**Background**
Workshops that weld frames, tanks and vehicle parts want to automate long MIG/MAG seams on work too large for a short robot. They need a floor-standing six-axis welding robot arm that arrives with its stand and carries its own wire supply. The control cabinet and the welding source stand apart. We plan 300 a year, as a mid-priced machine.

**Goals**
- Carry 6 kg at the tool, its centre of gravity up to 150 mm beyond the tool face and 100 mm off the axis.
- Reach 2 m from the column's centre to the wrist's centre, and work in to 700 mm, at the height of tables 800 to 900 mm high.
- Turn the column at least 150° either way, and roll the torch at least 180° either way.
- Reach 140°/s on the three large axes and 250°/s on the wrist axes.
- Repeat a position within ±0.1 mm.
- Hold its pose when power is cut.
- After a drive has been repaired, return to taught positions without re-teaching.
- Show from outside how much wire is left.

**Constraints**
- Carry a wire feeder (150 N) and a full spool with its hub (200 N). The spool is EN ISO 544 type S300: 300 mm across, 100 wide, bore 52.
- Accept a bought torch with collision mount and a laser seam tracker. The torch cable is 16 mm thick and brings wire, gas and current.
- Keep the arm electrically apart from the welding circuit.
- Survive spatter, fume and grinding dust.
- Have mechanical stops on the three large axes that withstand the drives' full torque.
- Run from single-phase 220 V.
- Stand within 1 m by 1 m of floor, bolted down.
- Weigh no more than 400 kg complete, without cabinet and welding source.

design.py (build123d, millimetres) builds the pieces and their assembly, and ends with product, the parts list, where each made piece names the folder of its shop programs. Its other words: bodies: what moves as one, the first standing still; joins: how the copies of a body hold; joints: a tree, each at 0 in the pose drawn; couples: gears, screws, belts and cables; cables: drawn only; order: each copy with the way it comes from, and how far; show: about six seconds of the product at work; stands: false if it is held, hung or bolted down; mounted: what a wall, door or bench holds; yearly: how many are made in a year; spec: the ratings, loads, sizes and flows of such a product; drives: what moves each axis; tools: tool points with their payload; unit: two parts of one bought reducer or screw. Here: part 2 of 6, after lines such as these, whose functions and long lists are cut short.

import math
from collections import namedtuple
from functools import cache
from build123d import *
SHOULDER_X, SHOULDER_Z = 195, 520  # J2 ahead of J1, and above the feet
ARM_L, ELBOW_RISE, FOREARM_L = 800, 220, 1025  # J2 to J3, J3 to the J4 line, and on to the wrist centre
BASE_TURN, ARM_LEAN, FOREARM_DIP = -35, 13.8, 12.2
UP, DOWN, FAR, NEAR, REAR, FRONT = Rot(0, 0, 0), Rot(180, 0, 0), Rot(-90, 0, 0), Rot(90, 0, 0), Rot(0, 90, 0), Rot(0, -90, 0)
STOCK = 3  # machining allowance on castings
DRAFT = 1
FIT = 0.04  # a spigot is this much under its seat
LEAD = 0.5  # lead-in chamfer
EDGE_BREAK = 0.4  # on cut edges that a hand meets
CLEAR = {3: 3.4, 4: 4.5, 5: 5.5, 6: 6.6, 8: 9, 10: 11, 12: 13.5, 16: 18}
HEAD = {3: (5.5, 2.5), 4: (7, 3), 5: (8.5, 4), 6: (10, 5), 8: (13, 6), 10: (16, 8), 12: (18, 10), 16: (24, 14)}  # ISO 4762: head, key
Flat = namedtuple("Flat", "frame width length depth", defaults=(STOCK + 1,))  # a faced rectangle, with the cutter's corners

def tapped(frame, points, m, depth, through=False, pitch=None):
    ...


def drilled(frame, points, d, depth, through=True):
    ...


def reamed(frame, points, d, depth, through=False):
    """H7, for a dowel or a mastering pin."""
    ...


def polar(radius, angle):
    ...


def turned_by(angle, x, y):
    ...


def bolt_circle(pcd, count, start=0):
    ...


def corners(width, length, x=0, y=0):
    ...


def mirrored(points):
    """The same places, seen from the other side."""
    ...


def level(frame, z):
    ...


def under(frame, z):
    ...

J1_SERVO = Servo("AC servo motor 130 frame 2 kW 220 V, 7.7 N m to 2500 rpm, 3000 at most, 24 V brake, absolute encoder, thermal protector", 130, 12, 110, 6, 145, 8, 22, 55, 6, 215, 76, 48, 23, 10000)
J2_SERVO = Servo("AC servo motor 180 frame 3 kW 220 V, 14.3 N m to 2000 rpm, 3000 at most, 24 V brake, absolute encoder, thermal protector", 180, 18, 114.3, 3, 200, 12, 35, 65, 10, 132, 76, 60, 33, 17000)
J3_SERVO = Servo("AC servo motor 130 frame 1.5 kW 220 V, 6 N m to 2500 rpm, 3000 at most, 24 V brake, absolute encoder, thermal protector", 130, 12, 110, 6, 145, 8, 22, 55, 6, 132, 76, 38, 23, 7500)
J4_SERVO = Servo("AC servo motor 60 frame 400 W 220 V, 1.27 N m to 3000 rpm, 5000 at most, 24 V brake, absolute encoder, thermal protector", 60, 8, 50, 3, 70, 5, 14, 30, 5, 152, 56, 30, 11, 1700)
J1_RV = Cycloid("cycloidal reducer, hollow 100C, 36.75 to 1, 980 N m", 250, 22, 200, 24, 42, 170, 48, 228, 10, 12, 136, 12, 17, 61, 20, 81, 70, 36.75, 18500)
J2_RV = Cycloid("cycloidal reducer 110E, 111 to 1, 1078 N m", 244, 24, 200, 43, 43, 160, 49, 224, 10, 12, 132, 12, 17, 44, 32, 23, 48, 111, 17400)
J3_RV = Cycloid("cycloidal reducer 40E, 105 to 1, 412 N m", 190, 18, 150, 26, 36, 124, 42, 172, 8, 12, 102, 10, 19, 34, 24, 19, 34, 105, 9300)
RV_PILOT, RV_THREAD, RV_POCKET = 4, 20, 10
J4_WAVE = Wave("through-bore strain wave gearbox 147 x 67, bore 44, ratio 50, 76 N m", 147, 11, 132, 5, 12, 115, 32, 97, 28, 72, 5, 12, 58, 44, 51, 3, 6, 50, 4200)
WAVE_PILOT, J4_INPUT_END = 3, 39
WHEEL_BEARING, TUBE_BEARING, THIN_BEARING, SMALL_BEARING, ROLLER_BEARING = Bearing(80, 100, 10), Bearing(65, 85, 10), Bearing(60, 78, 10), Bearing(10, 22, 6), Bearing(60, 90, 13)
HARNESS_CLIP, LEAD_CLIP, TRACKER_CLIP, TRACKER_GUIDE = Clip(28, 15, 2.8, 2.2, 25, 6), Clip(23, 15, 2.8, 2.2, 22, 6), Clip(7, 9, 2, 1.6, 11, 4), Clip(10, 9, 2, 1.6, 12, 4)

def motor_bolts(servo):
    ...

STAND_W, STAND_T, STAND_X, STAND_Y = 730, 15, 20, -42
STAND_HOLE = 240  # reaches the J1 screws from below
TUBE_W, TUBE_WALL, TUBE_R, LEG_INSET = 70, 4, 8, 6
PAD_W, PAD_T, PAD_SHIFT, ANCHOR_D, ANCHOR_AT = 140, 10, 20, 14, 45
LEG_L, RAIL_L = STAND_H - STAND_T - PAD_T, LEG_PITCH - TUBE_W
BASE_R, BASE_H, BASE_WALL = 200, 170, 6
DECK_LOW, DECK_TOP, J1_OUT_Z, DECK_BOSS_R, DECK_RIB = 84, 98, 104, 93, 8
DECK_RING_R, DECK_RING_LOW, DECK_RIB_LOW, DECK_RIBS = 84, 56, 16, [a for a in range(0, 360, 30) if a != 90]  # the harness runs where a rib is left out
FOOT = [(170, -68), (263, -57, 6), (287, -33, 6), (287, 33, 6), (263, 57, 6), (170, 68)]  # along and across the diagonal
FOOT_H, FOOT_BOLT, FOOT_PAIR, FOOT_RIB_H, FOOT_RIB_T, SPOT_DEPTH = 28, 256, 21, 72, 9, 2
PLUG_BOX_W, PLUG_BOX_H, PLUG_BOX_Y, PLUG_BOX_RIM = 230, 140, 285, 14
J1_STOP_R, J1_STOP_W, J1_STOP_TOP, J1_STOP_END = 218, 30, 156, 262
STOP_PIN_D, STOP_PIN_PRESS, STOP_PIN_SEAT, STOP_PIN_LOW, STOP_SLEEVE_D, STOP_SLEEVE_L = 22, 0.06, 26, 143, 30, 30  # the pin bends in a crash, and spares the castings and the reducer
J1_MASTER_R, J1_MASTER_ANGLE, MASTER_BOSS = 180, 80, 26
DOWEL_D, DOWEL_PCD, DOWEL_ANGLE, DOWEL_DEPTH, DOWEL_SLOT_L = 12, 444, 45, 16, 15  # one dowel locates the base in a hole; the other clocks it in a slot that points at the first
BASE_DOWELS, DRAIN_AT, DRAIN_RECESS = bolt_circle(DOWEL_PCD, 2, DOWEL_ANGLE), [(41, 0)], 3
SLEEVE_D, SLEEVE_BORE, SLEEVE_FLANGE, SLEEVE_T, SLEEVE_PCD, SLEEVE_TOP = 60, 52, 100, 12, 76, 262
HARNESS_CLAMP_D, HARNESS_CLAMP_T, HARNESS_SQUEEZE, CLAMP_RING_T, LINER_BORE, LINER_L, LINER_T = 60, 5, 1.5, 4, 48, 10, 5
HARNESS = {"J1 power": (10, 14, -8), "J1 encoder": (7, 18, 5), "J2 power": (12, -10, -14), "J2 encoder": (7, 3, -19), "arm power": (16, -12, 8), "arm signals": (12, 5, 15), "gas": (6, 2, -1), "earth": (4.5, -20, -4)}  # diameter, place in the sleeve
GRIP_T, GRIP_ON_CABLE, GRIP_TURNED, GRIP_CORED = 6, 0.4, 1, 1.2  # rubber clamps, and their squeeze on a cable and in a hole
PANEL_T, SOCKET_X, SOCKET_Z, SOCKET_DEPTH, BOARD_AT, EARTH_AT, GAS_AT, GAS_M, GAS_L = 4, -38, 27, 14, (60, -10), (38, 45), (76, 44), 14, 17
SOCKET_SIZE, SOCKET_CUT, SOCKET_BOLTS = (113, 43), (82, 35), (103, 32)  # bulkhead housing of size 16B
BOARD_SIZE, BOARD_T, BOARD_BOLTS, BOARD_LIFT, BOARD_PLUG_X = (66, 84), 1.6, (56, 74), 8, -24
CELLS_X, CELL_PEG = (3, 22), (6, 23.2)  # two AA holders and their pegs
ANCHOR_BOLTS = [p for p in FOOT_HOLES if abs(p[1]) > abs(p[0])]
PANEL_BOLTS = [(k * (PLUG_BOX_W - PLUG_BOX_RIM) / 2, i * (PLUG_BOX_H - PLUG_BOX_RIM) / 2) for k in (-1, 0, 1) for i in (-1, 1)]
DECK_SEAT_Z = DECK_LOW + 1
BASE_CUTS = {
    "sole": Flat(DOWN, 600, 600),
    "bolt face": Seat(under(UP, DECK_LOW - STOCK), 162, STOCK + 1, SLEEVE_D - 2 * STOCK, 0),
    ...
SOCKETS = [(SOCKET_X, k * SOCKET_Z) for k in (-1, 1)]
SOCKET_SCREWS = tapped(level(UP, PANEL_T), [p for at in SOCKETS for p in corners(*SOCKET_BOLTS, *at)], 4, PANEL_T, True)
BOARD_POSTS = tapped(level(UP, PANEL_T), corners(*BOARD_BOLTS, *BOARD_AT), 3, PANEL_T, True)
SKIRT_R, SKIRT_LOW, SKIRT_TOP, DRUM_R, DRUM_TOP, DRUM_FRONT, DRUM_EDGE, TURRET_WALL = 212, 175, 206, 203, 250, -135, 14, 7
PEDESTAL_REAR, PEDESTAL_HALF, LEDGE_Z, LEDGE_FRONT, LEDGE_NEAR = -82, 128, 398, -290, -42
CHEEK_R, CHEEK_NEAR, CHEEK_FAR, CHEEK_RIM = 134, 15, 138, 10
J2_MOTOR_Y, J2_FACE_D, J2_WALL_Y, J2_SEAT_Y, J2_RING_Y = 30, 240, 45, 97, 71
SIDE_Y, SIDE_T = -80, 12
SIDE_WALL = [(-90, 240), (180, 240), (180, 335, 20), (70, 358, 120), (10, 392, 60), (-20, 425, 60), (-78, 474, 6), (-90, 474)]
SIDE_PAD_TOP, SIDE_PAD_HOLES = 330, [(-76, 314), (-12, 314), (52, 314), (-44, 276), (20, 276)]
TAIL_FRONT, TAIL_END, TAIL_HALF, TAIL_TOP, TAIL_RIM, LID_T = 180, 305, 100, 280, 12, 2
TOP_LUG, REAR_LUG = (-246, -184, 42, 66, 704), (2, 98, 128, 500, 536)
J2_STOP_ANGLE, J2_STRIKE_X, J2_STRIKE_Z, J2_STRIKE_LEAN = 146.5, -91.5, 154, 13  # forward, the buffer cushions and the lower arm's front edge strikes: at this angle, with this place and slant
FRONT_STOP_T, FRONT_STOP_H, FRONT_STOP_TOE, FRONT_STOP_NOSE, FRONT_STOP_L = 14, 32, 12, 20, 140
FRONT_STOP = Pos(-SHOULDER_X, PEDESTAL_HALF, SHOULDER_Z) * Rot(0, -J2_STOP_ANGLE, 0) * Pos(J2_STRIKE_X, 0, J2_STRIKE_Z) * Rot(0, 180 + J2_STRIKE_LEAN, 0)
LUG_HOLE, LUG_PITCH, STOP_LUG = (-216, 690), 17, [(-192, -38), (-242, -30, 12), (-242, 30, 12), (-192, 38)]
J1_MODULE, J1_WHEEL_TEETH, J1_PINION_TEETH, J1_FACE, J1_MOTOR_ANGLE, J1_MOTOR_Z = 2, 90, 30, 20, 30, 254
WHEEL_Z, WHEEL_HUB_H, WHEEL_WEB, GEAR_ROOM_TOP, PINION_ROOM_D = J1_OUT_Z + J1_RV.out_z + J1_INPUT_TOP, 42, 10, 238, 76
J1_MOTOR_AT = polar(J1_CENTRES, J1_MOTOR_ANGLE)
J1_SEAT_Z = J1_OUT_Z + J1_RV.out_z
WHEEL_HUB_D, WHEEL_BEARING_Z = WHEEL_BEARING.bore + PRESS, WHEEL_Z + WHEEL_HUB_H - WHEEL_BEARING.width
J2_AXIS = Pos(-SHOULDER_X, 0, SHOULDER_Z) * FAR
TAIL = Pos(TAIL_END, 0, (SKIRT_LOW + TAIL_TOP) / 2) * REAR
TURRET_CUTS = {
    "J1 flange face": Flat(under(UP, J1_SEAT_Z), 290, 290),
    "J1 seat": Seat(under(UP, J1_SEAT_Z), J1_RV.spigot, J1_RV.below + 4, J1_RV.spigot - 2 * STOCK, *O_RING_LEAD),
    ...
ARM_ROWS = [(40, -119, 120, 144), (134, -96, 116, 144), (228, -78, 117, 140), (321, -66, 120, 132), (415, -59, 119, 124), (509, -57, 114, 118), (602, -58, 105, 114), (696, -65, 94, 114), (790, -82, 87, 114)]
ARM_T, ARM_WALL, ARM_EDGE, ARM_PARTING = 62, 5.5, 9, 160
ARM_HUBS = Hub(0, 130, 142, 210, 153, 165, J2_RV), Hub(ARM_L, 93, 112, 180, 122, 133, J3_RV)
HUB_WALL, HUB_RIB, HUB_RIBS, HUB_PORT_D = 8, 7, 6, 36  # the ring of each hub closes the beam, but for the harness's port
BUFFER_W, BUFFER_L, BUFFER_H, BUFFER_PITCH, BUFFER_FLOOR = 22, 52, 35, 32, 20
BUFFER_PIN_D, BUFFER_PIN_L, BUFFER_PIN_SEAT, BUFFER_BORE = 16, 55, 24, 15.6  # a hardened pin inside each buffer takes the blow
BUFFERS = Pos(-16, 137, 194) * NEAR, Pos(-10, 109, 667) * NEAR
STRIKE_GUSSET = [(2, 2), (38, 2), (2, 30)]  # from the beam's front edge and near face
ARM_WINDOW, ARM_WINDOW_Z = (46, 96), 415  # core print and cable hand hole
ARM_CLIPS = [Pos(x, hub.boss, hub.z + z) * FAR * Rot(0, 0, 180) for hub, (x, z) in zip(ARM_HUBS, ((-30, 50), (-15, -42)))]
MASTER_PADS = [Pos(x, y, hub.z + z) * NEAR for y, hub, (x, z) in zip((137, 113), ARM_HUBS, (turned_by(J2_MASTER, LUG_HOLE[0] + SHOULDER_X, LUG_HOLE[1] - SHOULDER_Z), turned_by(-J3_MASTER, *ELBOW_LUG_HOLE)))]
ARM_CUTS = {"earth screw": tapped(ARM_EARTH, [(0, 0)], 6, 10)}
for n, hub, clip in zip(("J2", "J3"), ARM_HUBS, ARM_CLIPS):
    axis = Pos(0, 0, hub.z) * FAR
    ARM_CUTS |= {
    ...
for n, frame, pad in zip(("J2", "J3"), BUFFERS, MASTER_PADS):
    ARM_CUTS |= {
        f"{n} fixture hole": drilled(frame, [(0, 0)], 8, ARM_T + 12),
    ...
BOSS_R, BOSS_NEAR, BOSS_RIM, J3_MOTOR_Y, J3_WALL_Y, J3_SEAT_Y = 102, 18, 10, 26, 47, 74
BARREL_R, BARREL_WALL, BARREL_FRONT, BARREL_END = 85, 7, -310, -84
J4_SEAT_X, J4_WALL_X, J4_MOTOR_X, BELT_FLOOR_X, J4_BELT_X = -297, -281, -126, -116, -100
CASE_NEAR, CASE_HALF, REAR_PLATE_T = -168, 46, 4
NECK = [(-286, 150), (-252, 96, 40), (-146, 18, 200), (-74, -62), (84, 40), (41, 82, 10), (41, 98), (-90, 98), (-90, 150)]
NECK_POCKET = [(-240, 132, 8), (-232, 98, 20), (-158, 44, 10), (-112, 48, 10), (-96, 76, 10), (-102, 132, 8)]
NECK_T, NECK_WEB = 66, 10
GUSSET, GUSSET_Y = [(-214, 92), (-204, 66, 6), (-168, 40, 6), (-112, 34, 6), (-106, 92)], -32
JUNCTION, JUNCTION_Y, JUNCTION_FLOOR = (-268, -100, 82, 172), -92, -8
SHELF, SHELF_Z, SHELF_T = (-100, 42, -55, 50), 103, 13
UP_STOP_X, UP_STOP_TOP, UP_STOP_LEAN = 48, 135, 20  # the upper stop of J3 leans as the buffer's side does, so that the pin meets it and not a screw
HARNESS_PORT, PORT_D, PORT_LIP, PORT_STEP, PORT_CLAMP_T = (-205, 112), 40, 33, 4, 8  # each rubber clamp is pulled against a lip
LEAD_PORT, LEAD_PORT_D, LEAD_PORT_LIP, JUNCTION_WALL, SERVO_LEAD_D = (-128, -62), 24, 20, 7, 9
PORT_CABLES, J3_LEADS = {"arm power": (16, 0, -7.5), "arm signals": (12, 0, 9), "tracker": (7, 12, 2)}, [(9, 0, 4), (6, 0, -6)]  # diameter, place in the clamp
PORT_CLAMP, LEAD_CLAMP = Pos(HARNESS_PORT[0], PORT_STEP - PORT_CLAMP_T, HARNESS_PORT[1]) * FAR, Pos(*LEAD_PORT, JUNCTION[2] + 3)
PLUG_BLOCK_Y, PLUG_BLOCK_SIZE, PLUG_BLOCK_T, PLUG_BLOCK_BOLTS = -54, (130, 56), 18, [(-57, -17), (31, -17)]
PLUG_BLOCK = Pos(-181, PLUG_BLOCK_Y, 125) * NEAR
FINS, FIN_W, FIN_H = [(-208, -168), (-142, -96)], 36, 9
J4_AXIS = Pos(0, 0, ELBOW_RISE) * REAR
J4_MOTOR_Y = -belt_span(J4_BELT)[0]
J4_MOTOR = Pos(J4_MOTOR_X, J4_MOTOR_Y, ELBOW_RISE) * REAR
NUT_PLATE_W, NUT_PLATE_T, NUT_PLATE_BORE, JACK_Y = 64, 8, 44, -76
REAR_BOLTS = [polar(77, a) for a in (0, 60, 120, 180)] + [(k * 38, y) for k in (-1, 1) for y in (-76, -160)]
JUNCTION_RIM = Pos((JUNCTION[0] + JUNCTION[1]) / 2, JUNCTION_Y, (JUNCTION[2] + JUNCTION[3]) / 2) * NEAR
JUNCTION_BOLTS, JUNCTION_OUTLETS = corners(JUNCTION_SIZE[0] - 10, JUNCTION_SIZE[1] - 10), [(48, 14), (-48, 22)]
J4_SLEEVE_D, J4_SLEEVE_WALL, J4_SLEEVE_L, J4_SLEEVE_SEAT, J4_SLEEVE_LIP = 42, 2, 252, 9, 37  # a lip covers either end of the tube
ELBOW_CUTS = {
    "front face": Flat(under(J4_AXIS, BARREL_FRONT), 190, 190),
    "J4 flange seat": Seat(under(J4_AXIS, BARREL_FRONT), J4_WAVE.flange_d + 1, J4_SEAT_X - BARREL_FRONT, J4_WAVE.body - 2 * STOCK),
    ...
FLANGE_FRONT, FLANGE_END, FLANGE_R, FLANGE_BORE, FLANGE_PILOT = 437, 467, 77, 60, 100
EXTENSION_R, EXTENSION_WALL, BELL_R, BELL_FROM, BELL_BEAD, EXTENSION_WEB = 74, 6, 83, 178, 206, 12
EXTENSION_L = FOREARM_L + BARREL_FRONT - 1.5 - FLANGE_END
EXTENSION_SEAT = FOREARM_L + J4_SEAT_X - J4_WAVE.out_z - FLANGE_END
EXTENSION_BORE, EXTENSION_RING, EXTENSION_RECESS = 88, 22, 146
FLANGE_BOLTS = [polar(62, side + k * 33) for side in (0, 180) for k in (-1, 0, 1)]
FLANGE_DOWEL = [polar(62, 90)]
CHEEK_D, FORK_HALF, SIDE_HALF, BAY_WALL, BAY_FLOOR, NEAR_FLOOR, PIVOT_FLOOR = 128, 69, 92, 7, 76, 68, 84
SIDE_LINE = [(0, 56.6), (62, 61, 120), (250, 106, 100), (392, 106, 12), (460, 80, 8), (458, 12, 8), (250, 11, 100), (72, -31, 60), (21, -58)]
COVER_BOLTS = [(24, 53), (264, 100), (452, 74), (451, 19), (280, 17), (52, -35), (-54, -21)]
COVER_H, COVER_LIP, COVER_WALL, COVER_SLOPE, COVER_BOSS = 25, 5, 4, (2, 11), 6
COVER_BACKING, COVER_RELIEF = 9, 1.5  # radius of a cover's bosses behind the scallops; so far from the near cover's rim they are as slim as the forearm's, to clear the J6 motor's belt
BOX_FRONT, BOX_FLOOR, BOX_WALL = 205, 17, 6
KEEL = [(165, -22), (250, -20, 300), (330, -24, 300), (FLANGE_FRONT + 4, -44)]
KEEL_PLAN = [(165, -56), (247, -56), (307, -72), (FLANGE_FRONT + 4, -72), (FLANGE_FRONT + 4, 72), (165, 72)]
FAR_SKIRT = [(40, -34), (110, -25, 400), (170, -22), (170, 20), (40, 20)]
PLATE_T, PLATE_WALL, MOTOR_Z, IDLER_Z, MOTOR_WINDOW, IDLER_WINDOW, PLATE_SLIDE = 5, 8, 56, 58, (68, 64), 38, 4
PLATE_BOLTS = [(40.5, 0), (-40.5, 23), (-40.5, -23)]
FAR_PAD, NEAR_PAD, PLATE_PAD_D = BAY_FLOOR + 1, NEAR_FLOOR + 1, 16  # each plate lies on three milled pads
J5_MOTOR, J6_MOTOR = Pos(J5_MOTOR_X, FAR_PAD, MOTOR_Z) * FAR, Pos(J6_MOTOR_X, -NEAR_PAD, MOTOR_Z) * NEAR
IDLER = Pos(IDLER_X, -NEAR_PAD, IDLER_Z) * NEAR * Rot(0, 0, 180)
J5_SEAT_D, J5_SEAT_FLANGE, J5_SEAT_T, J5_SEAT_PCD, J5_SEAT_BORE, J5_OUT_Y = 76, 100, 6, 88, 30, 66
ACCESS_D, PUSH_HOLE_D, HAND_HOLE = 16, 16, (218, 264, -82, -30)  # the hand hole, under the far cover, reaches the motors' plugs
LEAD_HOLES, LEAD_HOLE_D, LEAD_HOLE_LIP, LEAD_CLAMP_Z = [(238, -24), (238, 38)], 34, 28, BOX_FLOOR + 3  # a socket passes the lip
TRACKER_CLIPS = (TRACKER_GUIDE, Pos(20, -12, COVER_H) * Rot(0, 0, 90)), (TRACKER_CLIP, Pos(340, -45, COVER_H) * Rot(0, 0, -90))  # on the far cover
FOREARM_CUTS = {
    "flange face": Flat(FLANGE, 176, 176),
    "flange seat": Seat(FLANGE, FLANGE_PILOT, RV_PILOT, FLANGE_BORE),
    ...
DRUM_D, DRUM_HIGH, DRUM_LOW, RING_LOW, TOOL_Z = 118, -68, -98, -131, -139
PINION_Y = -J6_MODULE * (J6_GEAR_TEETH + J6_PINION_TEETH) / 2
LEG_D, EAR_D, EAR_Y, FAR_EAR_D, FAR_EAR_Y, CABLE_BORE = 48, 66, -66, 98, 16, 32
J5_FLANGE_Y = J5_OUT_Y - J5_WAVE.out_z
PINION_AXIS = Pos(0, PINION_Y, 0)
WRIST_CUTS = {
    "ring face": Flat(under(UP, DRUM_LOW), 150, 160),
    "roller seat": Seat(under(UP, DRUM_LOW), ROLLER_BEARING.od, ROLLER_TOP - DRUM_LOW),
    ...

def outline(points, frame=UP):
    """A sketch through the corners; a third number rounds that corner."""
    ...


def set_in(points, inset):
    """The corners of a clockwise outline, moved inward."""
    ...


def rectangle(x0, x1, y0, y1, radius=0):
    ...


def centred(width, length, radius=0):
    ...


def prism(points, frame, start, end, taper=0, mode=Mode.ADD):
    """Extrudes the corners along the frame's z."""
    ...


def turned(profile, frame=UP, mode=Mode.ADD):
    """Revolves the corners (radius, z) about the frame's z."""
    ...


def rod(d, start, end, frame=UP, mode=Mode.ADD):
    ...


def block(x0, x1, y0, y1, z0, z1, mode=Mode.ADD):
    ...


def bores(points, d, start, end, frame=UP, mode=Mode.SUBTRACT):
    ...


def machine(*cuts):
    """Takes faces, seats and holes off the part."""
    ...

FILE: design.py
def plate(points, thickness, holes=(), windows=()):
    """A laser-cut plate; holes are (places, diameter)."""
    with BuildPart() as sheet:
        prism(points, UP, 0, thickness)
        for places, d in holes:
            bores(places, d, 0, thickness)
        for window in windows:
            prism(window, UP, 0, thickness, mode=Mode.SUBTRACT)
    return sheet.part


# ================================================================ stand
STAND_DOWELS = reamed(level(UP, STAND_T), BASE_DOWELS, DOWEL_D, STAND_T, True)
STAND_BOLTS = drilled(level(UP, STAND_T), ANCHOR_BOLTS, CLEAR[16], STAND_T)


def stand_blank():
    edges = rectangle(STAND_X - STAND_W / 2, STAND_X + STAND_W / 2, STAND_Y - STAND_W / 2, STAND_Y + STAND_W / 2, 8)
    return plate(edges, STAND_T, [(STAND_BOLTS.points, STAND_BOLTS.d), ([(0, 0)], STAND_HOLE)])


def make_stand_top():
    with BuildPart() as top:
        add(stand_blank())
        rims = [wire for face in top.faces().filter_by(Plane.XY) for wire in face.wires().sort_by(SortBy.LENGTH)[-2:]]  # outline and hand hole, on both faces
        chamfer([edge for rim in rims for edge in rim.edges()], EDGE_BREAK)
        machine(STAND_DOWELS)
    return top.part


def square_tube(length):
    with BuildPart() as tube:
        with BuildSketch():
            RectangleRounded(TUBE_W, TUBE_W, TUBE_R)
            RectangleRounded(TUBE_W - 2 * TUBE_WALL, TUBE_W - 2 * TUBE_WALL, TUBE_R - TUBE_WALL, mode=Mode.SUBTRACT)
        extrude(amount=length)
    return tube.part


def make_stand_leg():
    return square_tube(LEG_L)


def make_stand_rail():
    return square_tube(RAIL_L)


def make_stand_foot():
    return plate(centred(PAD_W, PAD_W, 8), PAD_T, [([(ANCHOR_AT, ANCHOR_AT)], ANCHOR_D), ([(-PAD_SHIFT, -PAD_SHIFT)], 10)])  # anchor hole and vent


# ================================================================ castings: skin, cored rooms, machining
def slope(height):
    return height * math.tan(math.radians(DRAFT))


@cache
def base_skin():
    with BuildPart() as skin:
        turned([(0, -STOCK), (BASE_R, -STOCK), (BASE_R - slope(BASE_H), BASE_H, 2), (0, BASE_H)])
        for angle in (45, 135, 225, 315):
            diagonal = Rot(0, 0, angle)
            prism(FOOT, diagonal, -STOCK, FOOT_H, taper=2 * DRAFT)
            for side in (-1, 1):  # a rib up each edge of the foot
                edge = diagonal * Pos(FOOT[0][0], side * (FOOT[-1][1] - 7)) * Rot(0, 0, -side * 6.7) * NEAR
                with BuildPart():
                    prism(rectangle(-5, 100, -FOOT_RIB_T / 2, FOOT_RIB_T / 2), edge * FAR, FOOT_H - 5, FOOT_RIB_H + 1, taper=DRAFT)
                    prism([(0, FOOT_H - 4), (92, FOOT_H - 4), (88, FOOT_H + 1), (0, FOOT_RIB_H)], edge, -FOOT_RIB_T, FOOT_RIB_T, mode=Mode.INTERSECT)
        half = PLUG_BOX_W / 2
        prism([(-half - slope(PLUG_BOX_H), -STOCK), (half + slope(PLUG_BOX_H), -STOCK), (half, PLUG_BOX_H, 4), (-half, PLUG_BOX_H, 4)], NEAR, -PLUG_BOX_Y, -120)  # connector box
        prism(rectangle(-J1_STOP_W / 2, J1_STOP_W / 2, BASE_R - 8, J1_STOP_END, 3), UP, PLUG_BOX_H - 2, J1_STOP_TOP, taper=DRAFT)  # J1 stop
    return skin.part


@cache
def base_rooms():
    inside = BASE_R - BASE_WALL
    with BuildPart() as rooms:
        turned([(0, -STOCK - 1), (inside, -STOCK - 1), (inside - 1.5, DECK_LOW, 5), (DECK_BOSS_R + 1, DECK_LOW, 4), (DECK_BOSS_R, DECK_RING_LOW), (DECK_RING_R + 0.5, DECK_RING_LOW), (DECK_RING_R, DECK_LOW - STOCK), (0, DECK_LOW - STOCK)])
        for angle in DECK_RIBS:  # from the ring under the reducer down to the drum
            prism([(DECK_BOSS_R - 4, DECK_LOW + 1), (DECK_BOSS_R - 4, DECK_RING_LOW + 2), (BASE_R, DECK_RIB_LOW), (BASE_R, DECK_LOW + 1)], Rot(0, 0, angle) * NEAR, -DECK_RIB / 2, DECK_RIB / 2, mode=Mode.SUBTRACT)
        top = J1_OUT_Z + RV_PILOT
        turned([(0, top), (DECK_BOSS_R, top), (DECK_BOSS_R + 3, DECK_TOP, 4), (inside - 2, DECK_TOP, 5), (inside - 3, BASE_H + 1), (0, BASE_H + 1)])
        bores(BASE_CUTS["J1 master"].points, MASTER_BOSS, DECK_TOP - 1, BASE_H)
        rod(SLEEVE_D - 2 * STOCK, DECK_LOW - 10, top + 1)
        half, thin = PLUG_BOX_W / 2 - PLUG_BOX_RIM, PLUG_BOX_RIM - BASE_WALL
        prism(rectangle(-half, half, PLUG_BOX_RIM, PLUG_BOX_H - PLUG_BOX_RIM, 6), NEAR, -PLUG_BOX_Y - STOCK - 1, -BASE_R - 5)
        prism(rectangle(-half - thin, half + thin, BASE_WALL, PLUG_BOX_H - PLUG_BOX_RIM + 1, 6), NEAR, -PLUG_BOX_Y + 18, -BASE_R - 1)  # its roof is thick, for the J1 stop
        prism(rectangle(-half + 20, half - 20, PLUG_BOX_RIM, DECK_LOW - 8, 8), NEAR, -BASE_R - 10, -150)  # way for the harness
    return rooms.part


def casting(skin, rooms, cuts):
    with BuildPart() as part:
        add(skin)
        add(rooms, mode=Mode.SUBTRACT)
        machine(*cuts.values())
    return part.part


def make_base():
    return casting(base_skin(), base_rooms(), BASE_CUTS)


def pedestal(inset, low, high):
    """The turret's leaning foot, from the skirt up to the ledge under the shoulder motor."""
    sections = []
    for z in (low, high):
        t = (z - SKIRT_TOP) / (LEDGE_Z - SKIRT_TOP)
        mix = lambda a, b: a + (b - a) * t
        near, far, rear = mix(-PEDESTAL_HALF, LEDGE_NEAR) + 1.1 * inset, PEDESTAL_HALF - inset, PEDESTAL_REAR - inset
        front, nose = mix(-165, LEDGE_FRONT) + 1.3 * inset, mix(-SKIRT_R + 3, LEDGE_FRONT - 3) + 1.15 * inset
        with BuildSketch(Plane.XY.offset(z)) as section:
            with BuildLine():
                Polyline((front, far), (rear, far), (rear, near), (front, near))
                ThreePointArc((front, near), (nose, (near + far) / 2), (front, far))
            make_face()
            fillet(section.vertices(), 7)
        sections.append(section.sketch)
    return sections


@cache
def turret_skin():
    with BuildPart() as skin:
        turned([(0, SKIRT_TOP - 6), (DRUM_R, SKIRT_TOP - 6), (DRUM_R - 1, DRUM_TOP, DRUM_EDGE), (0, DRUM_TOP)])
        block(-SKIRT_R, DRUM_FRONT, -SKIRT_R, SKIRT_R, SKIRT_LOW, DRUM_TOP + 1, Mode.SUBTRACT)
        turned([(0, SKIRT_LOW), (SKIRT_R, SKIRT_LOW), (SKIRT_R - 0.5, SKIRT_TOP, 3), (0, SKIRT_TOP)])
        turned([(0, J1_SEAT_Z - STOCK), (J1_RV.flange_d / 2 + 1, J1_SEAT_Z - STOCK), (J1_RV.flange_d / 2 + 2, SKIRT_LOW), (0, SKIRT_LOW)])  # seat of the J1 reducer
        prism(STOP_LUG, UP, SKIRT_LOW, SKIRT_TOP - 1, taper=DRAFT)  # stop lug
        loft(pedestal(0, SKIRT_TOP - 2, LEDGE_Z), ruled=True)
        turned([(0, CHEEK_NEAR), (CHEEK_R - 1, CHEEK_NEAR, 4), (CHEEK_R + 1, CHEEK_FAR, 3), (0, CHEEK_FAR)], J2_AXIS)  # cheek
        prism([(LEDGE_FRONT + 1, LEDGE_Z - 2), (PEDESTAL_REAR - 1, LEDGE_Z - 2), (PEDESTAL_REAR + 16, 500), (-SHOULDER_X, SHOULDER_Z), (-315, 466)], NEAR, -PEDESTAL_HALF + 1, -CHEEK_NEAR - 1)
        horn = [outline(rectangle(x, x + CHEEK_RIM, y, CHEEK_NEAR + 8, 2), level(UP, z)) for x, y, z in ((LEDGE_FRONT + 1, LEDGE_NEAR + 2, LEDGE_Z - 2), (-316, CHEEK_NEAR - 1, 466))]
        loft(horn, ruled=True)  # the rim runs out on to the ledge
        prism(rectangle(*TOP_LUG[:4], 4), UP, SHOULDER_Z + CHEEK_R - 20, TOP_LUG[4], taper=DRAFT)
        prism(rectangle(-SHOULDER_X + CHEEK_R - 8, REAR_LUG[0], *REAR_LUG[3:], 4), NEAR, -REAR_LUG[2], -REAR_LUG[1])  # rear stop of J2
        rib = [(-FRONT_STOP_TOE, -2), (0, FRONT_STOP_TOE / 2, 10), (0, FRONT_STOP_H, 3), (FRONT_STOP_NOSE, FRONT_STOP_H, 20), (FRONT_STOP_L, 4), (FRONT_STOP_L, -2)]
        prism(rib, FRONT_STOP, -FRONT_STOP_T / 2, FRONT_STOP_T / 2)  # front stop of J2, on the far wall
        prism(SIDE_WALL, NEAR, -SIDE_Y - SIDE_T, -SIDE_Y - 1)
        prism(rectangle(SIDE_WALL[0][0] + 4, TAIL_FRONT - 2, DRUM_TOP - 5, SIDE_PAD_TOP), NEAR, -SIDE_Y - 2, -SIDE_Y)  # its pad
        block(SIDE_WALL[0][0] - 4, PEDESTAL_REAR + 2, SIDE_Y + 3, CHEEK_NEAR + 2, DRUM_TOP - 5, SIDE_WALL[-1][1] - 2)
        rod(J2_FACE_D + 2, SIDE_Y - 1, CHEEK_NEAR, J2_AXIS, Mode.SUBTRACT)  # way to the J2 motor's face
        prism(rectangle(TAIL_FRONT - 2, TAIL_END + 9, -TAIL_HALF - 2, TAIL_HALF + 2, 5), UP, SKIRT_LOW, TAIL_TOP, taper=DRAFT)  # cable box
        block(TAIL_END, TAIL_END + 10, -2 * TAIL_HALF, 2 * TAIL_HALF, SKIRT_LOW, TAIL_TOP, Mode.SUBTRACT)
        prism(centred(J1_SERVO.frame + 8, J1_SERVO.frame + 8, 11), Pos(*J1_MOTOR_AT), SKIRT_TOP - 4, J1_MOTOR_Z + STOCK, taper=DRAFT)
        rod(98, DRUM_TOP - 2, J1_MOTOR_Z + STOCK)
    return skin.part


@cache
def turret_rooms():
    wall, ring, roof = TURRET_WALL, J1_RV.spigot / 2 + 6, DRUM_TOP - TURRET_WALL
    flange, shoulder = J1_RV.flange_d / 2 + 2, J1_SEAT_Z + 29
    with BuildPart() as rooms:
        turned([(ring, SKIRT_LOW + 5), (DRUM_R - wall, SKIRT_LOW + 5), (DRUM_R - wall - 1, roof, 8), (ring, roof)])
        block(-SKIRT_R, DRUM_FRONT + wall, -SKIRT_R, SKIRT_R, SKIRT_LOW, DRUM_TOP, Mode.SUBTRACT)
        turned([(ring, SKIRT_LOW - 1), (SKIRT_R - wall, SKIRT_LOW - 1), (SKIRT_R - wall - 1, SKIRT_TOP - wall - 3, 5), (ring, SKIRT_TOP - wall + 2)])
        loft(pedestal(wall, SKIRT_TOP - wall - 6, LEDGE_Z - wall), ruled=True)
        prism(rectangle(LEDGE_FRONT + wall + 4, PEDESTAL_REAR - wall - 1, LEDGE_Z - wall - 4, SHOULDER_Z - 70), NEAR, wall + 2 - PEDESTAL_HALF, -CHEEK_NEAR - wall - 1)  # on up under the cheek
        turned([(0, J1_SEAT_Z - 4), (flange, J1_SEAT_Z - 4), (flange, shoulder, 4), (ring + 1, shoulder + 5, 4), (ring + 1, DRUM_TOP), (0, DRUM_TOP)], mode=Mode.SUBTRACT)
        rod(2 * CHEEK_R - 4, CHEEK_NEAR, CHEEK_FAR, J2_AXIS, Mode.SUBTRACT)
        rod(PINION_ROOM_D + 2 * wall, WHEEL_Z - 4 - wall, DRUM_TOP, Pos(*J1_MOTOR_AT), Mode.SUBTRACT)
        bores(motor_bolts(J1_SERVO), 24, J1_MOTOR_Z - 24, DRUM_TOP, Pos(*J1_MOTOR_AT))
        rod(STOP_PIN_D + 26, SKIRT_LOW, SKIRT_TOP, Pos(-J1_STOP_R, 0), Mode.SUBTRACT)
        rod(MASTER_BOSS, SKIRT_LOW, DRUM_TOP, Pos(*polar(J1_MASTER_R + 5, J1_MASTER_ANGLE)), Mode.SUBTRACT)
        for angle in (90, 135, 225, 270, 330):  # ribs from the reducer's seat to the skirt
            prism([(ring, shoulder - 2), (SKIRT_R, shoulder + 4), (SKIRT_R, DRUM_TOP), (ring, DRUM_TOP)], Rot(0, 0, angle) * NEAR, -3.5, 3.5, mode=Mode.SUBTRACT)
        seat, boss = J1_RV.spigot / 2 - STOCK, WHEEL_BEARING_Z - 2
        turned([(0, J1_SEAT_Z - STOCK - 1), (seat, J1_SEAT_Z - STOCK - 1), (seat, GEAR_ROOM_TOP, 4), (62, GEAR_ROOM_TOP, 4), (59, boss), (WHEEL_BEARING.od / 2 - STOCK, boss),
                (WHEEL_BEARING.od / 2 - STOCK, boss + 10), (35, boss + 10), (35, J1_MOTOR_Z + STOCK + 1), (0, J1_MOTOR_Z + STOCK + 1)])  # gear room
        bores(motor_bolts(J1_SERVO), 20, J1_MOTOR_Z - 24, DRUM_TOP, Pos(*J1_MOTOR_AT))
        rod(PINION_ROOM_D, WHEEL_Z - 4, J1_MOTOR_Z + STOCK + 1, Pos(*J1_MOTOR_AT))
    with BuildPart() as cheek:
        rim, motor, seat = CHEEK_R - CHEEK_RIM, J2_SERVO.spigot / 2 - STOCK, J2_RV.spigot / 2 - STOCK
        turned([(0, CHEEK_NEAR - 1), (rim - 1, CHEEK_NEAR - 1), (rim - 2, J2_MOTOR_Y - STOCK), (motor, J2_MOTOR_Y - STOCK), (motor, J2_WALL_Y), (rim, J2_WALL_Y, 6), (rim, J2_RING_Y, 6), (seat, J2_RING_Y),
                (seat, J2_SEAT_Y + STOCK), (rim + 0.5, J2_SEAT_Y + STOCK), (rim + 1.5, CHEEK_FAR + 1), (0, CHEEK_FAR + 1)], J2_AXIS)
        bores(motor_bolts(J2_SERVO), 26, J2_MOTOR_Y, J2_SEAT_Y - J2_RV.below - 0.5, J2_AXIS)
    with BuildPart() as tail:
        prism(rectangle(TAIL_FRONT + wall, TAIL_END - 14, -TAIL_HALF + 6, TAIL_HALF - 6, 5), UP, SKIRT_LOW + 7, TAIL_TOP - 7)
        rod(2 * DRUM_R + 2, SKIRT_LOW, DRUM_TOP + 1, mode=Mode.SUBTRACT)
        rod(2 * SKIRT_R + 2, SKIRT_LOW, SKIRT_TOP + 1, mode=Mode.SUBTRACT)
        prism(centred(TAIL_TOP - SKIRT_LOW - 2 * TAIL_RIM, 2 * (TAIL_HALF - TAIL_RIM), 10), TAIL, -20, STOCK + 1)
        prism(rectangle(-TAIL_TOP + 9, -DRUM_TOP - 3, -50, -14, 5), REAR, TAIL_FRONT - 3, TAIL_FRONT + 14)  # window for the leads
    return Compound([*rooms.solids(), *cheek.solids(), *tail.solids()])


def make_turret():
    return casting(turret_skin(), turret_rooms(), TURRET_CUTS)


def arm_beam(inset):
    """The bowed beam, widest at the parting."""
    sections = []
    for z, front, rear, near in ARM_ROWS:
        x0, x1, y0, y1 = front + inset, rear - inset, near + inset, near + ARM_T - inset
        a, b = slope(ARM_PARTING - y0) * 2, slope(y1 - ARM_PARTING) * 2
        edge = ARM_EDGE - inset / 1.5
        z += inset * ((z > ARM_L / 2) - 0.5) * (z in (ARM_ROWS[0][0], ARM_ROWS[-1][0]))
        sections.append(outline([(x0 + a, y0, edge), (x1 - a, y0, edge), (x1, ARM_PARTING), (x1 - b, y1, edge), (x0 + b, y1, edge), (x0, ARM_PARTING)], level(UP, z)))
    return sections


@cache
def arm_skin():
    with BuildPart() as skin:
        loft(arm_beam(0))
        for hub in ARM_HUBS:
            low = hub.near - STOCK
            turned([(0, low), (hub.r - slope(ARM_PARTING - low), low, 4), (hub.r, ARM_PARTING), (hub.r - slope(hub.far - ARM_PARTING), hub.far, 3), (0, hub.far)], Pos(0, 0, hub.z) * FAR)
        for pad in BUFFERS:
            prism(centred(BUFFER_W + 14, BUFFER_L + 14, 10), pad, -9, 0, taper=3 * DRAFT)
        for pad in MASTER_PADS:
            turned([(0, -10), (MASTER_BOSS / 2, -10), (MASTER_BOSS / 2 - 1, 0, 0.8), (0, 0)], pad)
    return skin.part


@cache
def arm_rooms():
    _, front, rear, near = ARM_ROWS[4]
    with BuildPart() as rooms:
        loft(arm_beam(ARM_WALL))
        for hub, clip, inward in zip(ARM_HUBS, ARM_CLIPS, (1, -1)):
            axis, r, boss = Pos(0, 0, hub.z) * FAR, hub.r - HUB_WALL, hub.rv.out_pcd / 2 + 15
            rod(2 * hub.r - 3, hub.near, hub.far, axis, Mode.SUBTRACT)
            turned([(0, hub.boss + STOCK), (boss, hub.boss + STOCK), (boss + 3, hub.floor, 3), (r - 1, hub.floor, 4), (r, hub.far + 1), (0, hub.far + 1)], axis)
            port = Pos(clip.position.X, hub.boss + HARNESS_CLIP.d / 2 + HARNESS_CLIP.band, hub.z)
            rod(HUB_PORT_D, inward * (r - 24), inward * (hub.r + 6), port)
            start = math.degrees(math.atan2(-inward * r, clip.position.X)) + 180 / HUB_RIBS
            for k in range(HUB_RIBS):
                rib = [(boss - 1, hub.floor - 1), (boss - 1, hub.boss), (boss + 4, hub.boss), (r + 1, hub.far - 6), (r + 1, hub.floor - 1)]
                prism(rib, axis * Rot(0, 0, start + 360 * k / HUB_RIBS) * NEAR, -HUB_RIB / 2, HUB_RIB / 2, mode=Mode.SUBTRACT)
        for pad in BUFFERS:
            prism(centred(BUFFER_W - 4, BUFFER_L, 8), pad, -17, 0, mode=Mode.SUBTRACT)
            rod(BUFFER_PIN_D + 16, -BUFFER_PIN_SEAT - 5, 0, pad, Mode.SUBTRACT)
        for pad in MASTER_PADS:
            rod(MASTER_BOSS - 6, -19, 0, pad, Mode.SUBTRACT)
        prism(STRIKE_GUSSET, Pos(J2_STRIKE_X, ARM_ROWS[1][3], J2_STRIKE_Z), -HUB_RIB / 2, HUB_RIB / 2, mode=Mode.SUBTRACT)  # backs the edge that meets the front stop of J2
        prism(centred(*ARM_WINDOW, 22), Pos((front + rear) / 2, near + ARM_T, ARM_WINDOW_Z) * FAR, -20, 10)
    return rooms.part


def make_lower_arm():
    return casting(arm_skin(), arm_rooms(), ARM_CUTS)


def belt_case(inset):
    """Outline of the J4 belt case, seen from the rear."""
    with BuildSketch() as case:
        Circle(BARREL_R - inset)
        add(outline(rectangle(inset - CASE_HALF, CASE_HALF - inset, CASE_NEAR + inset, 0, 10 - inset / 2)))
        fillet(case.vertices().filter_by(lambda v: abs(math.hypot(v.X, v.Y) - BARREL_R + inset) < 0.01 and v.Y < -1), 8)
    return case.sketch

@cache
def elbow_skin():
    x0, x1, z0, z1 = JUNCTION
    with BuildPart() as skin:
        prism(mirrored(NECK), FAR, 0, NECK_T, taper=DRAFT)
        prism(GUSSET, NEAR, 0, -GUSSET_Y, taper=8)
        rod(2 * BOSS_R - 6, -60, BOSS_NEAR + 1, FAR, Mode.SUBTRACT)
        block(-BOSS_R - 12, 0, -1, BOSS_NEAR + 1, -BOSS_R, -22, Mode.SUBTRACT)  # no feather edge beside the boss
        prism(rectangle(*SHELF[:2], SHELF_Z - SHELF_T - 2, SHELF_Z - 1, 2), NEAR, -SHELF[3], -SHELF[2])
        prism(rectangle(-28, SHELF[1] - 2, SHELF[2] + 2, SHELF[3] - 8, 4), UP, SHELF_Z - 5, SHELF_Z)  # pad of the feeder plate
        turned([(0, BOSS_NEAR), (BOSS_R, BOSS_NEAR, 4), (BOSS_R - 1, J3_SEAT_Y + STOCK), (0, J3_SEAT_Y + STOCK)], FAR)
        rod(2 * BARREL_R, BARREL_FRONT - STOCK, J4_MOTOR_X, J4_AXIS)
        extrude(level(J4_AXIS, J4_MOTOR_X) * belt_case(0), BARREL_END + STOCK - J4_MOTOR_X)
        prism(rectangle(-36, 36, J4_MOTOR_Y - 37, 15 - BARREL_R, 4), J4_AXIS, J4_MOTOR_X - STOCK, J4_MOTOR_X + 1)  # pad of the J4 motor
        prism(rectangle(x0 - 1, x1 + 1, z0 - 1, z1 + 1, 6), NEAR, 0, -JUNCTION_Y, taper=DRAFT)
        for front, rear in FINS:  # two seats for a cable bracket
            top = ELBOW_RISE + BARREL_R
            prism([(front - 8, top - 20), (rear + 2, top - 20), (rear, top + FIN_H, 2), (rear - 12, top + FIN_H, 6)], NEAR, 0, FIN_W, taper=DRAFT)
        prism(rectangle(-18, 12, -BOSS_R - 32, -BOSS_R + 6, 4), NEAR, -44, -22)  # zero mark lug
        prism(mirrored(rectangle(-134, -112, 12, 34, 4)), FAR, NECK_T - 4, 92, taper=DRAFT)  # stops for the buffer
        for low, near, far in ((SHELF_Z - 16, SHELF[3] + 6, J3_SEAT_Y - 2), (SHELF_Z + 5, J3_SEAT_Y - 2, 92)):
            foot = UP_STOP_X - (UP_STOP_TOP - low) * math.tan(math.radians(UP_STOP_LEAN))
            prism([(-20, low, 4), (foot, low, 4), (UP_STOP_X, UP_STOP_TOP, 4), (-20, UP_STOP_TOP, 4)], NEAR, -far, -near)
    return skin.part


@cache
def elbow_rooms():
    x0, x1, z0, z1 = JUNCTION
    inside, body, boss = BARREL_R - BARREL_WALL, J4_WAVE.body / 2 - STOCK, TUBE_BEARING.od / 2
    with BuildPart() as barrel:
        extrude(level(J4_AXIS, BELT_FLOOR_X) * belt_case(BARREL_WALL), BARREL_END + STOCK + 1 - BELT_FLOOR_X)
        bores(REAR_BOLTS, 13, BARREL_END - 18, 0, J4_AXIS)
        block(BELT_FLOOR_X - 1, BELT_FLOOR_X + NUT_PLATE_T, JACK_Y, JACK_Y + 8, ELBOW_RISE - 12, ELBOW_RISE + 12, Mode.SUBTRACT)  # rest of the jack screw
        turned([(0, BARREL_FRONT - STOCK - 1), (J4_WAVE.flange_d / 2 - STOCK, BARREL_FRONT - STOCK - 1), (J4_WAVE.flange_d / 2 - STOCK, J4_SEAT_X - STOCK), (body, J4_SEAT_X - STOCK), (body, J4_WALL_X),
                (inside, J4_WALL_X, 6), (inside, J4_MOTOR_X, 6), (boss + 11, J4_MOTOR_X), (boss + 7, J4_MOTOR_X - 8), (boss - 4, J4_MOTOR_X - 8), (boss - 4, BELT_FLOOR_X + 1), (0, BELT_FLOOR_X + 1)], J4_AXIS)
        rod(J4_SERVO.spigot, -1, 12, J4_MOTOR)
    with BuildPart() as junction:
        prism(rectangle(x0 + JUNCTION_WALL, x1 - JUNCTION_WALL, z0 + JUNCTION_WALL, z1 - JUNCTION_WALL, 6), NEAR, -JUNCTION_FLOOR, -JUNCTION_Y + 1)
        bores(JUNCTION_BOLTS, 13, -16, 2, JUNCTION_RIM)
        bores(PLUG_BLOCK_BOLTS, 13, PLUG_BLOCK_Y, 0, PLUG_BLOCK)
        rod(2 * BARREL_R + 1, BARREL_FRONT, 0, J4_AXIS, Mode.SUBTRACT)
        rod(PORT_D, -6, PORT_CLAMP_T, PORT_CLAMP)
        rod(PORT_LIP, 0, NECK_WEB + 8, PORT_CLAMP)
        rod(LEAD_PORT_D + 10, 0, GRIP_T, LEAD_CLAMP, Mode.SUBTRACT)
        rod(LEAD_PORT_D, 0, GRIP_T + 1, LEAD_CLAMP)
        rod(LEAD_PORT_LIP, -5, 1, LEAD_CLAMP)
        prism(NECK_POCKET, NEAR, -NECK_T - 1, -NECK_WEB, taper=0)
        prism([(-196, 76, 4), (-164, 52, 6), (-122, 48, 6), (-120, 76, 4)], NEAR, -NECK_WEB - 2, -GUSSET_Y - 9)
    with BuildPart() as boss:
        motor, seat = J3_SERVO.spigot / 2 - STOCK, J3_RV.spigot / 2 - STOCK
        turned([(0, BOSS_NEAR - 2), (BOSS_R - BOSS_RIM - 4, BOSS_NEAR - 2), (BOSS_R - BOSS_RIM - 5, J3_MOTOR_Y - STOCK), (motor, J3_MOTOR_Y - STOCK), (motor, J3_WALL_Y + STOCK), (seat, J3_WALL_Y + STOCK),
                (seat, J3_SEAT_Y + STOCK + 1), (0, J3_SEAT_Y + STOCK + 1)], FAR)
    return Compound([*barrel.solids(), *junction.solids(), *boss.solids()])


def make_elbow():
    return casting(elbow_skin(), elbow_rooms(), ELBOW_CUTS)


def extension_outside():
    return [(EXTENSION_R, BELL_FROM - 6, 8), (BELL_R - 3, BELL_FROM, 5), (BELL_R - 2, BELL_BEAD - 6, 8), (BELL_R + 1, BELL_BEAD, 5)]


def extension_profile():
    web, end, bore = EXTENSION_SEAT - EXTENSION_WEB, EXTENSION_L, J4_SLEEVE_D / 2 + 0.05
    pilot, floor = FLANGE_PILOT / 2 - FIT, EXTENSION_SEAT + WAVE_PILOT
    return [(EXTENSION_BORE / 2, 1 - RV_PILOT), (pilot - LEAD, 1 - RV_PILOT), (pilot, 1 - RV_PILOT + LEAD), (pilot, 0), (EXTENSION_R, 0), *extension_outside(), (BELL_R + 1, end),
            (EXTENSION_RECESS / 2, end), (EXTENSION_RECESS / 2, floor), (J4_WAVE.out_d / 2 + LEAD, floor), (J4_WAVE.out_d / 2, floor - LEAD), (J4_WAVE.out_d / 2, EXTENSION_SEAT),
            (bore, EXTENSION_SEAT), (bore, EXTENSION_SEAT - J4_SLEEVE_SEAT), (J4_SLEEVE_LIP / 2, EXTENSION_SEAT - J4_SLEEVE_SEAT), (J4_SLEEVE_LIP / 2, web), *extension_inside()]


def make_extension():
    with BuildPart() as tube:
        turned(extension_profile())
        machine(*extension_holes())
    return tube.part


def extension_inside():
    inside, web = EXTENSION_R - EXTENSION_WALL, EXTENSION_SEAT - EXTENSION_WEB
    return [(EXTENSION_BORE / 2 - 2, web), (EXTENSION_BORE / 2 + 2, web + 2), (inside + 4, web + 2, 6), (inside + 4, BELL_FROM + 6), (inside, BELL_FROM - 6), (inside, EXTENSION_RING, 6), (EXTENSION_BORE / 2, EXTENSION_RING)]


def extension_holes():
    """The forearm's screws, the gearbox's screws, the forearm's dowel and the mastering hole of J4."""
    return (tapped(DOWN, FLANGE_BOLTS, 8, 17), drilled(level(UP, EXTENSION_SEAT), bolt_circle(J4_WAVE.out_pcd, J4_WAVE.out_n), CLEAR[J4_WAVE.out_m], EXTENSION_WEB),
            reamed(DOWN, mirrored(FLANGE_DOWEL), 6, 9), reamed(Pos(0, BELL_R + 1, EXTENSION_L - 6) * FAR, [(0, 0)], 5, 7))


@cache
def side_outline(inset=0):
    """The cranked side of the forearm, with its round end."""
    with BuildSketch() as side:
        Circle(CHEEK_D / 2 - inset)
        add(outline(set_in(SIDE_LINE, inset)))
    return side.sketch


@cache
def forearm_skin():
    edge = SIDE_HALF + STOCK
    with BuildPart() as skin:
        extrude(NEAR * side_outline(-slope(SIDE_HALF)), edge, taper=DRAFT)  # of the covers' size at the rims
        mirror(about=Plane.XZ)
        gap = [(-CHEEK_D, FORK_HALF), (BOX_FRONT - 32, FORK_HALF, 20), (BOX_FRONT - 15, NEAR_FLOOR - PLATE_WALL, 10), (BOX_FRONT, NEAR_FLOOR - PLATE_WALL, 4)]
        prism(gap + mirrored(gap)[::-1], UP, -CHEEK_D, CHEEK_D, mode=Mode.SUBTRACT)  # the fork
        with BuildPart():  # keel
            prism([(KEEL[0][0] - 5, KEEL[0][1]), *KEEL[1:], (KEEL[-1][0], BOX_FLOOR + 1), (KEEL[0][0] - 5, BOX_FLOOR + 1)], NEAR, 0, 80, taper=DRAFT)
            mirror(about=Plane.XZ)
            prism(KEEL_PLAN, UP, -60, 60, mode=Mode.INTERSECT)
        prism(FAR_SKIRT, NEAR, -BAY_FLOOR, -FORK_HALF)
        turned([(0, FLANGE_FRONT), (FLANGE_R, FLANGE_FRONT, 3), (FLANGE_R, FLANGE_END + STOCK), (0, FLANGE_END + STOCK)], REAR)
    return skin.part


@cache
def forearm_rooms():
    edge, wall = SIDE_HALF + STOCK + 1, BOX_WALL
    with BuildPart() as bays:
        for side, bolts in ((NEAR, COVER_BOLTS), (FAR, mirrored(COVER_BOLTS))):
            sign = -1 if side is NEAR else 1
            extrude(Pos(0, sign * BAY_FLOOR, 0) * NEAR * side_outline(BAY_WALL), edge - BAY_FLOOR, dir=(0, sign, 0))
        with BuildPart():  # the near bay is deeper, for two belts
            extrude(Pos(0, -NEAR_FLOOR, 0) * NEAR * side_outline(BAY_WALL), 12)
            block(-CHEEK_D, BOX_FRONT - 10, -edge, 0, -CHEEK_D, CHEEK_D, Mode.SUBTRACT)
        for side, bolts, seat in ((NEAR, COVER_BOLTS, 70), (FAR, mirrored(COVER_BOLTS), J5_SEAT_D - 2 * STOCK)):
            bores(bolts, 2 * COVER_BOSS, 60, edge, side)
            rod(102, 60, PIVOT_FLOOR + STOCK, side, Mode.SUBTRACT)
            rod(seat, FORK_HALF - 1, edge, side)
        block(FLANGE_FRONT + 2, FLANGE_END, -FLANGE_R, 0, -FLANGE_R, FLANGE_R + 10, Mode.SUBTRACT)
        for frame in (J5_MOTOR, J6_MOTOR, IDLER):
            bores(PLATE_BOLTS, PLATE_PAD_D, -2, STOCK, frame)
    with BuildPart() as box:
        extrude(Pos(0, PLATE_WALL - NEAR_FLOOR, 0) * NEAR * side_outline(wall), 2 * PLATE_WALL - NEAR_FLOOR - BAY_FLOOR)
        block(BOX_FRONT + wall, FLANGE_FRONT, -edge, edge, BOX_FLOOR + 5, CHEEK_D, Mode.INTERSECT)
        for motor in (J5_MOTOR, J6_MOTOR):
            prism(centred(*MOTOR_WINDOW, 5), motor, -13, STOCK + 2)
        rod(IDLER_WINDOW, -13, 2, IDLER)
        for frame in (J5_MOTOR, J6_MOTOR):  # in the opposite wall, to push a motor out by
            rod(PUSH_HOLE_D, -FAR_PAD - NEAR_PAD - 1, 13 - FAR_PAD - NEAR_PAD, frame)
        prism(rectangle(*HAND_HOLE, 8), FAR, BAY_FLOOR - PLATE_WALL - 2, BAY_FLOOR + 2)
        bores(LEAD_HOLES, LEAD_HOLE_D + 10, BOX_FLOOR, LEAD_CLAMP_Z + GRIP_T)
        bores(LEAD_HOLES, LEAD_HOLE_D, LEAD_CLAMP_Z, LEAD_CLAMP_Z + GRIP_T + 1, mode=Mode.ADD)
        bores(LEAD_HOLES, LEAD_HOLE_LIP, BOX_FLOOR - 1, LEAD_CLAMP_Z + 1, mode=Mode.ADD)
        with BuildPart():  # way of the torch cable
            prism([(KEEL[0][0] - 1, KEEL[0][1] + 5), *[(x, z + 5, r) for x, z, r in KEEL[1:3]], (FLANGE_FRONT, KEEL[-1][1] + 6), (FLANGE_FRONT, BOX_FLOOR + 8), (410, BOX_FLOOR + 8), (410, BOX_FLOOR),
                   (BOX_FRONT - 1, BOX_FLOOR), (BOX_FRONT - 1, BOX_FLOOR + 2), (KEEL[0][0] - 1, BOX_FLOOR + 2)], NEAR, -80, 80)
            prism([(KEEL[0][0] - 1, -50), (250, -50), (310, -59), (FLANGE_FRONT, -59), (FLANGE_FRONT, 65), (BOX_FRONT, 65), (KEEL[0][0] - 1, FORK_HALF - 1)], UP, -60, 60, mode=Mode.INTERSECT)
        rod(FLANGE_BORE, FLANGE_FRONT - 2, FLANGE_END + STOCK + 1, REAR)
        add(bays.part)
    return box.part


def make_forearm():
    return casting(forearm_skin(), forearm_rooms(), FOREARM_CUTS)


@cache
def cover_skin(hand):
    """The belt cover, rim on z = 0; hand -1 gives the far one."""
    with BuildPart() as skin:
        extrude(Pos(0, 0, -STOCK) * side_outline(), COVER_LIP + STOCK, taper=1.5 * DRAFT)
        loft([Pos(0, 0, z) * side_outline(inset) for z, inset in zip((COVER_LIP, COVER_H), COVER_SLOPE)], ruled=True)
        with Locations(*[(x, y, COVER_LIP) for x, y in COVER_BOLTS]):  # scallops for the screw heads
            Cone(5, 6, COVER_H, align=(Align.CENTER, Align.CENTER, Align.MIN), mode=Mode.SUBTRACT)
        if hand < 0:
            mirror(about=Plane.XZ, mode=Mode.REPLACE)
    return skin.part


COVER_CLIP_SCREWS = tapped(level(UP, COVER_H), [tuple((frame * Pos(clip.reach, 0)).position)[:2] for clip, frame in TRACKER_CLIPS], TRACKER_CLIP.m, 8, True)


@cache
def cover_rooms(hand):
    with BuildPart() as room:
        loft([Pos(0, 0, z) * side_outline(inset) for z, inset in ((-STOCK - 1, COVER_WALL), (COVER_H - COVER_WALL, COVER_SLOPE[1] + COVER_WALL - 1))], ruled=True)
        if hand > 0:
            foot = [(0, -STOCK - 1), (COVER_BOSS, -STOCK - 1), (COVER_BOSS, COVER_RELIEF), (COVER_BACKING, COVER_RELIEF + COVER_BACKING - COVER_BOSS)]
            for at in COVER_BOLTS:
                turned([*foot, (COVER_BACKING, COVER_H), (0, COVER_H)], Pos(*at), Mode.SUBTRACT)
        else:
            bores(COVER_BOLTS, 2 * COVER_BACKING, -STOCK - 1, COVER_H)
            mirror(about=Plane.XZ, mode=Mode.REPLACE)
            bores(COVER_CLIP_SCREWS.points, 12, COVER_H - COVER_CLIP_SCREWS.depth, COVER_H)
    return room.part


def cover_cuts(hand):
    cuts = {"rim": Flat(Pos(198, hand * 21) * DOWN, 550, 196), "screws": drilled(DOWN, COVER_BOLTS if hand < 0 else mirrored(COVER_BOLTS), CLEAR[4], COVER_LIP)}
    return cuts | ({"clip screws": COVER_CLIP_SCREWS} if hand < 0 else {})


def make_near_cover():
    return casting(cover_skin(1), cover_rooms(1), cover_cuts(1))


def make_far_cover():
    return casting(cover_skin(-1), cover_rooms(-1), cover_cuts(-1))


def ridged(half, start, end, radius=0):
    """An outline whose two faces lean in from the parting, x = 0."""
    lean, corner = slope(half), (radius,) * bool(radius)
    return [(-half, start + lean, *corner), (0, start), (half, start + lean, *corner), (half, end - lean, *corner), (0, end), (-half, end - lean, *corner)]


def ridged_boss(d, start, end, frame, edges=(0, 0)):
    with BuildPart() as boss:
        turned([(0, start), *[(d / 2, z, *(r,) * bool(r)) for z, r in zip((start, end), edges)], (0, end)], frame)
        prism(ridged(d / 2 + 1, start, end), frame * NEAR, -d, d, mode=Mode.INTERSECT)
    return boss.part


@cache
def wrist_skin():
    with BuildPart() as skin:
        add(ridged_boss(DRUM_D, DRUM_LOW - STOCK, DRUM_HIGH, UP, (0, 3)))
        add(ridged_boss(LEG_D - 4, DRUM_LOW - STOCK + 0.1, -20, PINION_AXIS * Pos(0, 1)))  # boss of the pinion shaft
        prism(ridged(LEG_D / 2, PINION_Y - 8, PINION_Y + 24, 8), UP, DRUM_HIGH - 2, 0)
        add(ridged_boss(EAR_D, 19, -EAR_Y + STOCK, NEAR, (4, 0)))
        add(ridged_boss(LEG_D - 5, 0, EAR_D / 2 + 1, PINION_AXIS))
        add(ridged_boss(FAR_EAR_D, FAR_EAR_Y, J5_FLANGE_Y + STOCK, FAR, (4, 0)))
        prism(ridged(30, FAR_EAR_Y + 2, J5_FLANGE_Y - 1, 8), UP, DRUM_HIGH - 2, -30)
    return skin.part


def make_wrist():
    with BuildPart() as wrist:
        add(wrist_skin())
        machine(*WRIST_CUTS.values())
    return wrist.part


# ================================================================ turned, milled and cut pieces
def round_piece(profile, *cuts):
    with BuildPart() as piece:
        turned(profile)
        machine(*cuts)
    return piece.part


def counterbored(frame, points, m, sink, depth, d=None):
    return drilled(frame, points, CLEAR[m], depth), drilled(frame, points, d or HEAD[m][0] + 1, sink, False)


def make_panel():
    return plate(centred(PLUG_BOX_W, PLUG_BOX_H, 5), PANEL_T, [(PANEL_BOLTS, CLEAR[5]), ([EARTH_AT], CLEAR[6]), ([GAS_AT], GAS_M + 0.5), *[(h.points, h.d) for h in (SOCKET_SCREWS, BOARD_POSTS)]],
                 [rectangle(x - SOCKET_CUT[0] / 2, x + SOCKET_CUT[0] / 2, y - SOCKET_CUT[1] / 2, y + SOCKET_CUT[1] / 2, 2) for x, y in SOCKETS])


def make_battery_board():
    return plate(centred(*BOARD_SIZE), BOARD_T, [(corners(*BOARD_BOLTS), 3.2), ([(x + k * CELL_PEG[0], k * CELL_PEG[1]) for x in CELLS_X for k in (-1, 1)], 2.6)])


def j1_sleeve_profile():
    r, top, seat, shoulder = (SLEEVE_D - FIT) / 2, SLEEVE_TOP - DECK_SEAT_Z, HARNESS_CLAMP_D / 2, 2 * HARNESS_CLAMP_T - HARNESS_SQUEEZE - SLEEVE_T
    return [(seat + LEAD, -SLEEVE_T), (SLEEVE_FLANGE / 2, -SLEEVE_T), (SLEEVE_FLANGE / 2, 0), (r, 0), (r, top - 3), (r - 1, top), (SLEEVE_BORE / 2 + 1, top), (SLEEVE_BORE / 2, top - 1),
            (SLEEVE_BORE / 2, shoulder), (seat, shoulder), (seat, LEAD - SLEEVE_T)]


SLEEVE_HOLES = drilled(under(UP, -SLEEVE_T), BASE_CUTS["sleeve screws"].points, CLEAR[5], SLEEVE_T), drilled(under(UP, -SLEEVE_T), DRAIN_AT, 11, SLEEVE_T)


def make_j1_sleeve():
    return round_piece(j1_sleeve_profile(), *SLEEVE_HOLES)


def make_clamp_ring():  # squeezes the harness clamp, which so closes on the cables
    return disc(SLEEVE_FLANGE, CLAMP_RING_T, [([(0, 0)], SLEEVE_BORE), *[(holes.points, holes.d) for holes in SLEEVE_HOLES]])


def liner_profile():  # the cables turn on this, not on the sleeve's edge
    bore, tight, r = LINER_BORE / 2, SLEEVE_BORE / 2 + 0.08, SLEEVE_D / 2
    return [(bore + 1, -LINER_L), (tight - LEAD, -LINER_L), (tight, LEAD - LINER_L), (tight, 0), (r, 0), (r, LINER_T), (bore + 4, LINER_T), (bore + 1.2, LINER_T - 1.2), (bore, LINER_T - 4), (bore, 1 - LINER_L)]


def make_sleeve_liner():
    return round_piece(liner_profile())


def stop_pin_profile():
    r, top = (STOP_PIN_D + STOP_PIN_PRESS) / 2, SKIRT_LOW + STOP_PIN_SEAT - STOP_PIN_LOW
    return [(0, 0), (r - 1, 0), (r, 1), (r, top - 2), (r - LEAD, top), (0, top)]


def make_stop_pin():
    return round_piece(stop_pin_profile())


def cable_clamp(d, cables, thickness=GRIP_T):  # the knife cut from each hole to the rim, by which a cable is laid in, is left off
    return disc(d, thickness, [([(x, y)], size - GRIP_ON_CABLE) for size, x, y in cables])


def make_harness_clamp():  # two lie on each other
    return cable_clamp(HARNESS_CLAMP_D + GRIP_TURNED, [(d, *turned_by(-BASE_TURN, x, y)) for d, x, y in HARNESS.values()], HARNESS_CLAMP_T)


def make_port_clamp():
    return cable_clamp(PORT_D + GRIP_CORED, PORT_CABLES.values(), PORT_CLAMP_T)


def make_j3_lead_clamp():
    return cable_clamp(LEAD_PORT_D + GRIP_CORED, J3_LEADS)


def make_wrist_lead_clamp():
    return cable_clamp(LEAD_HOLE_D + GRIP_CORED, [(SERVO_LEAD_D, 0, 0)])


def tip_r(module, teeth, shift=0):
    return module * (teeth / 2 + 1 + shift)
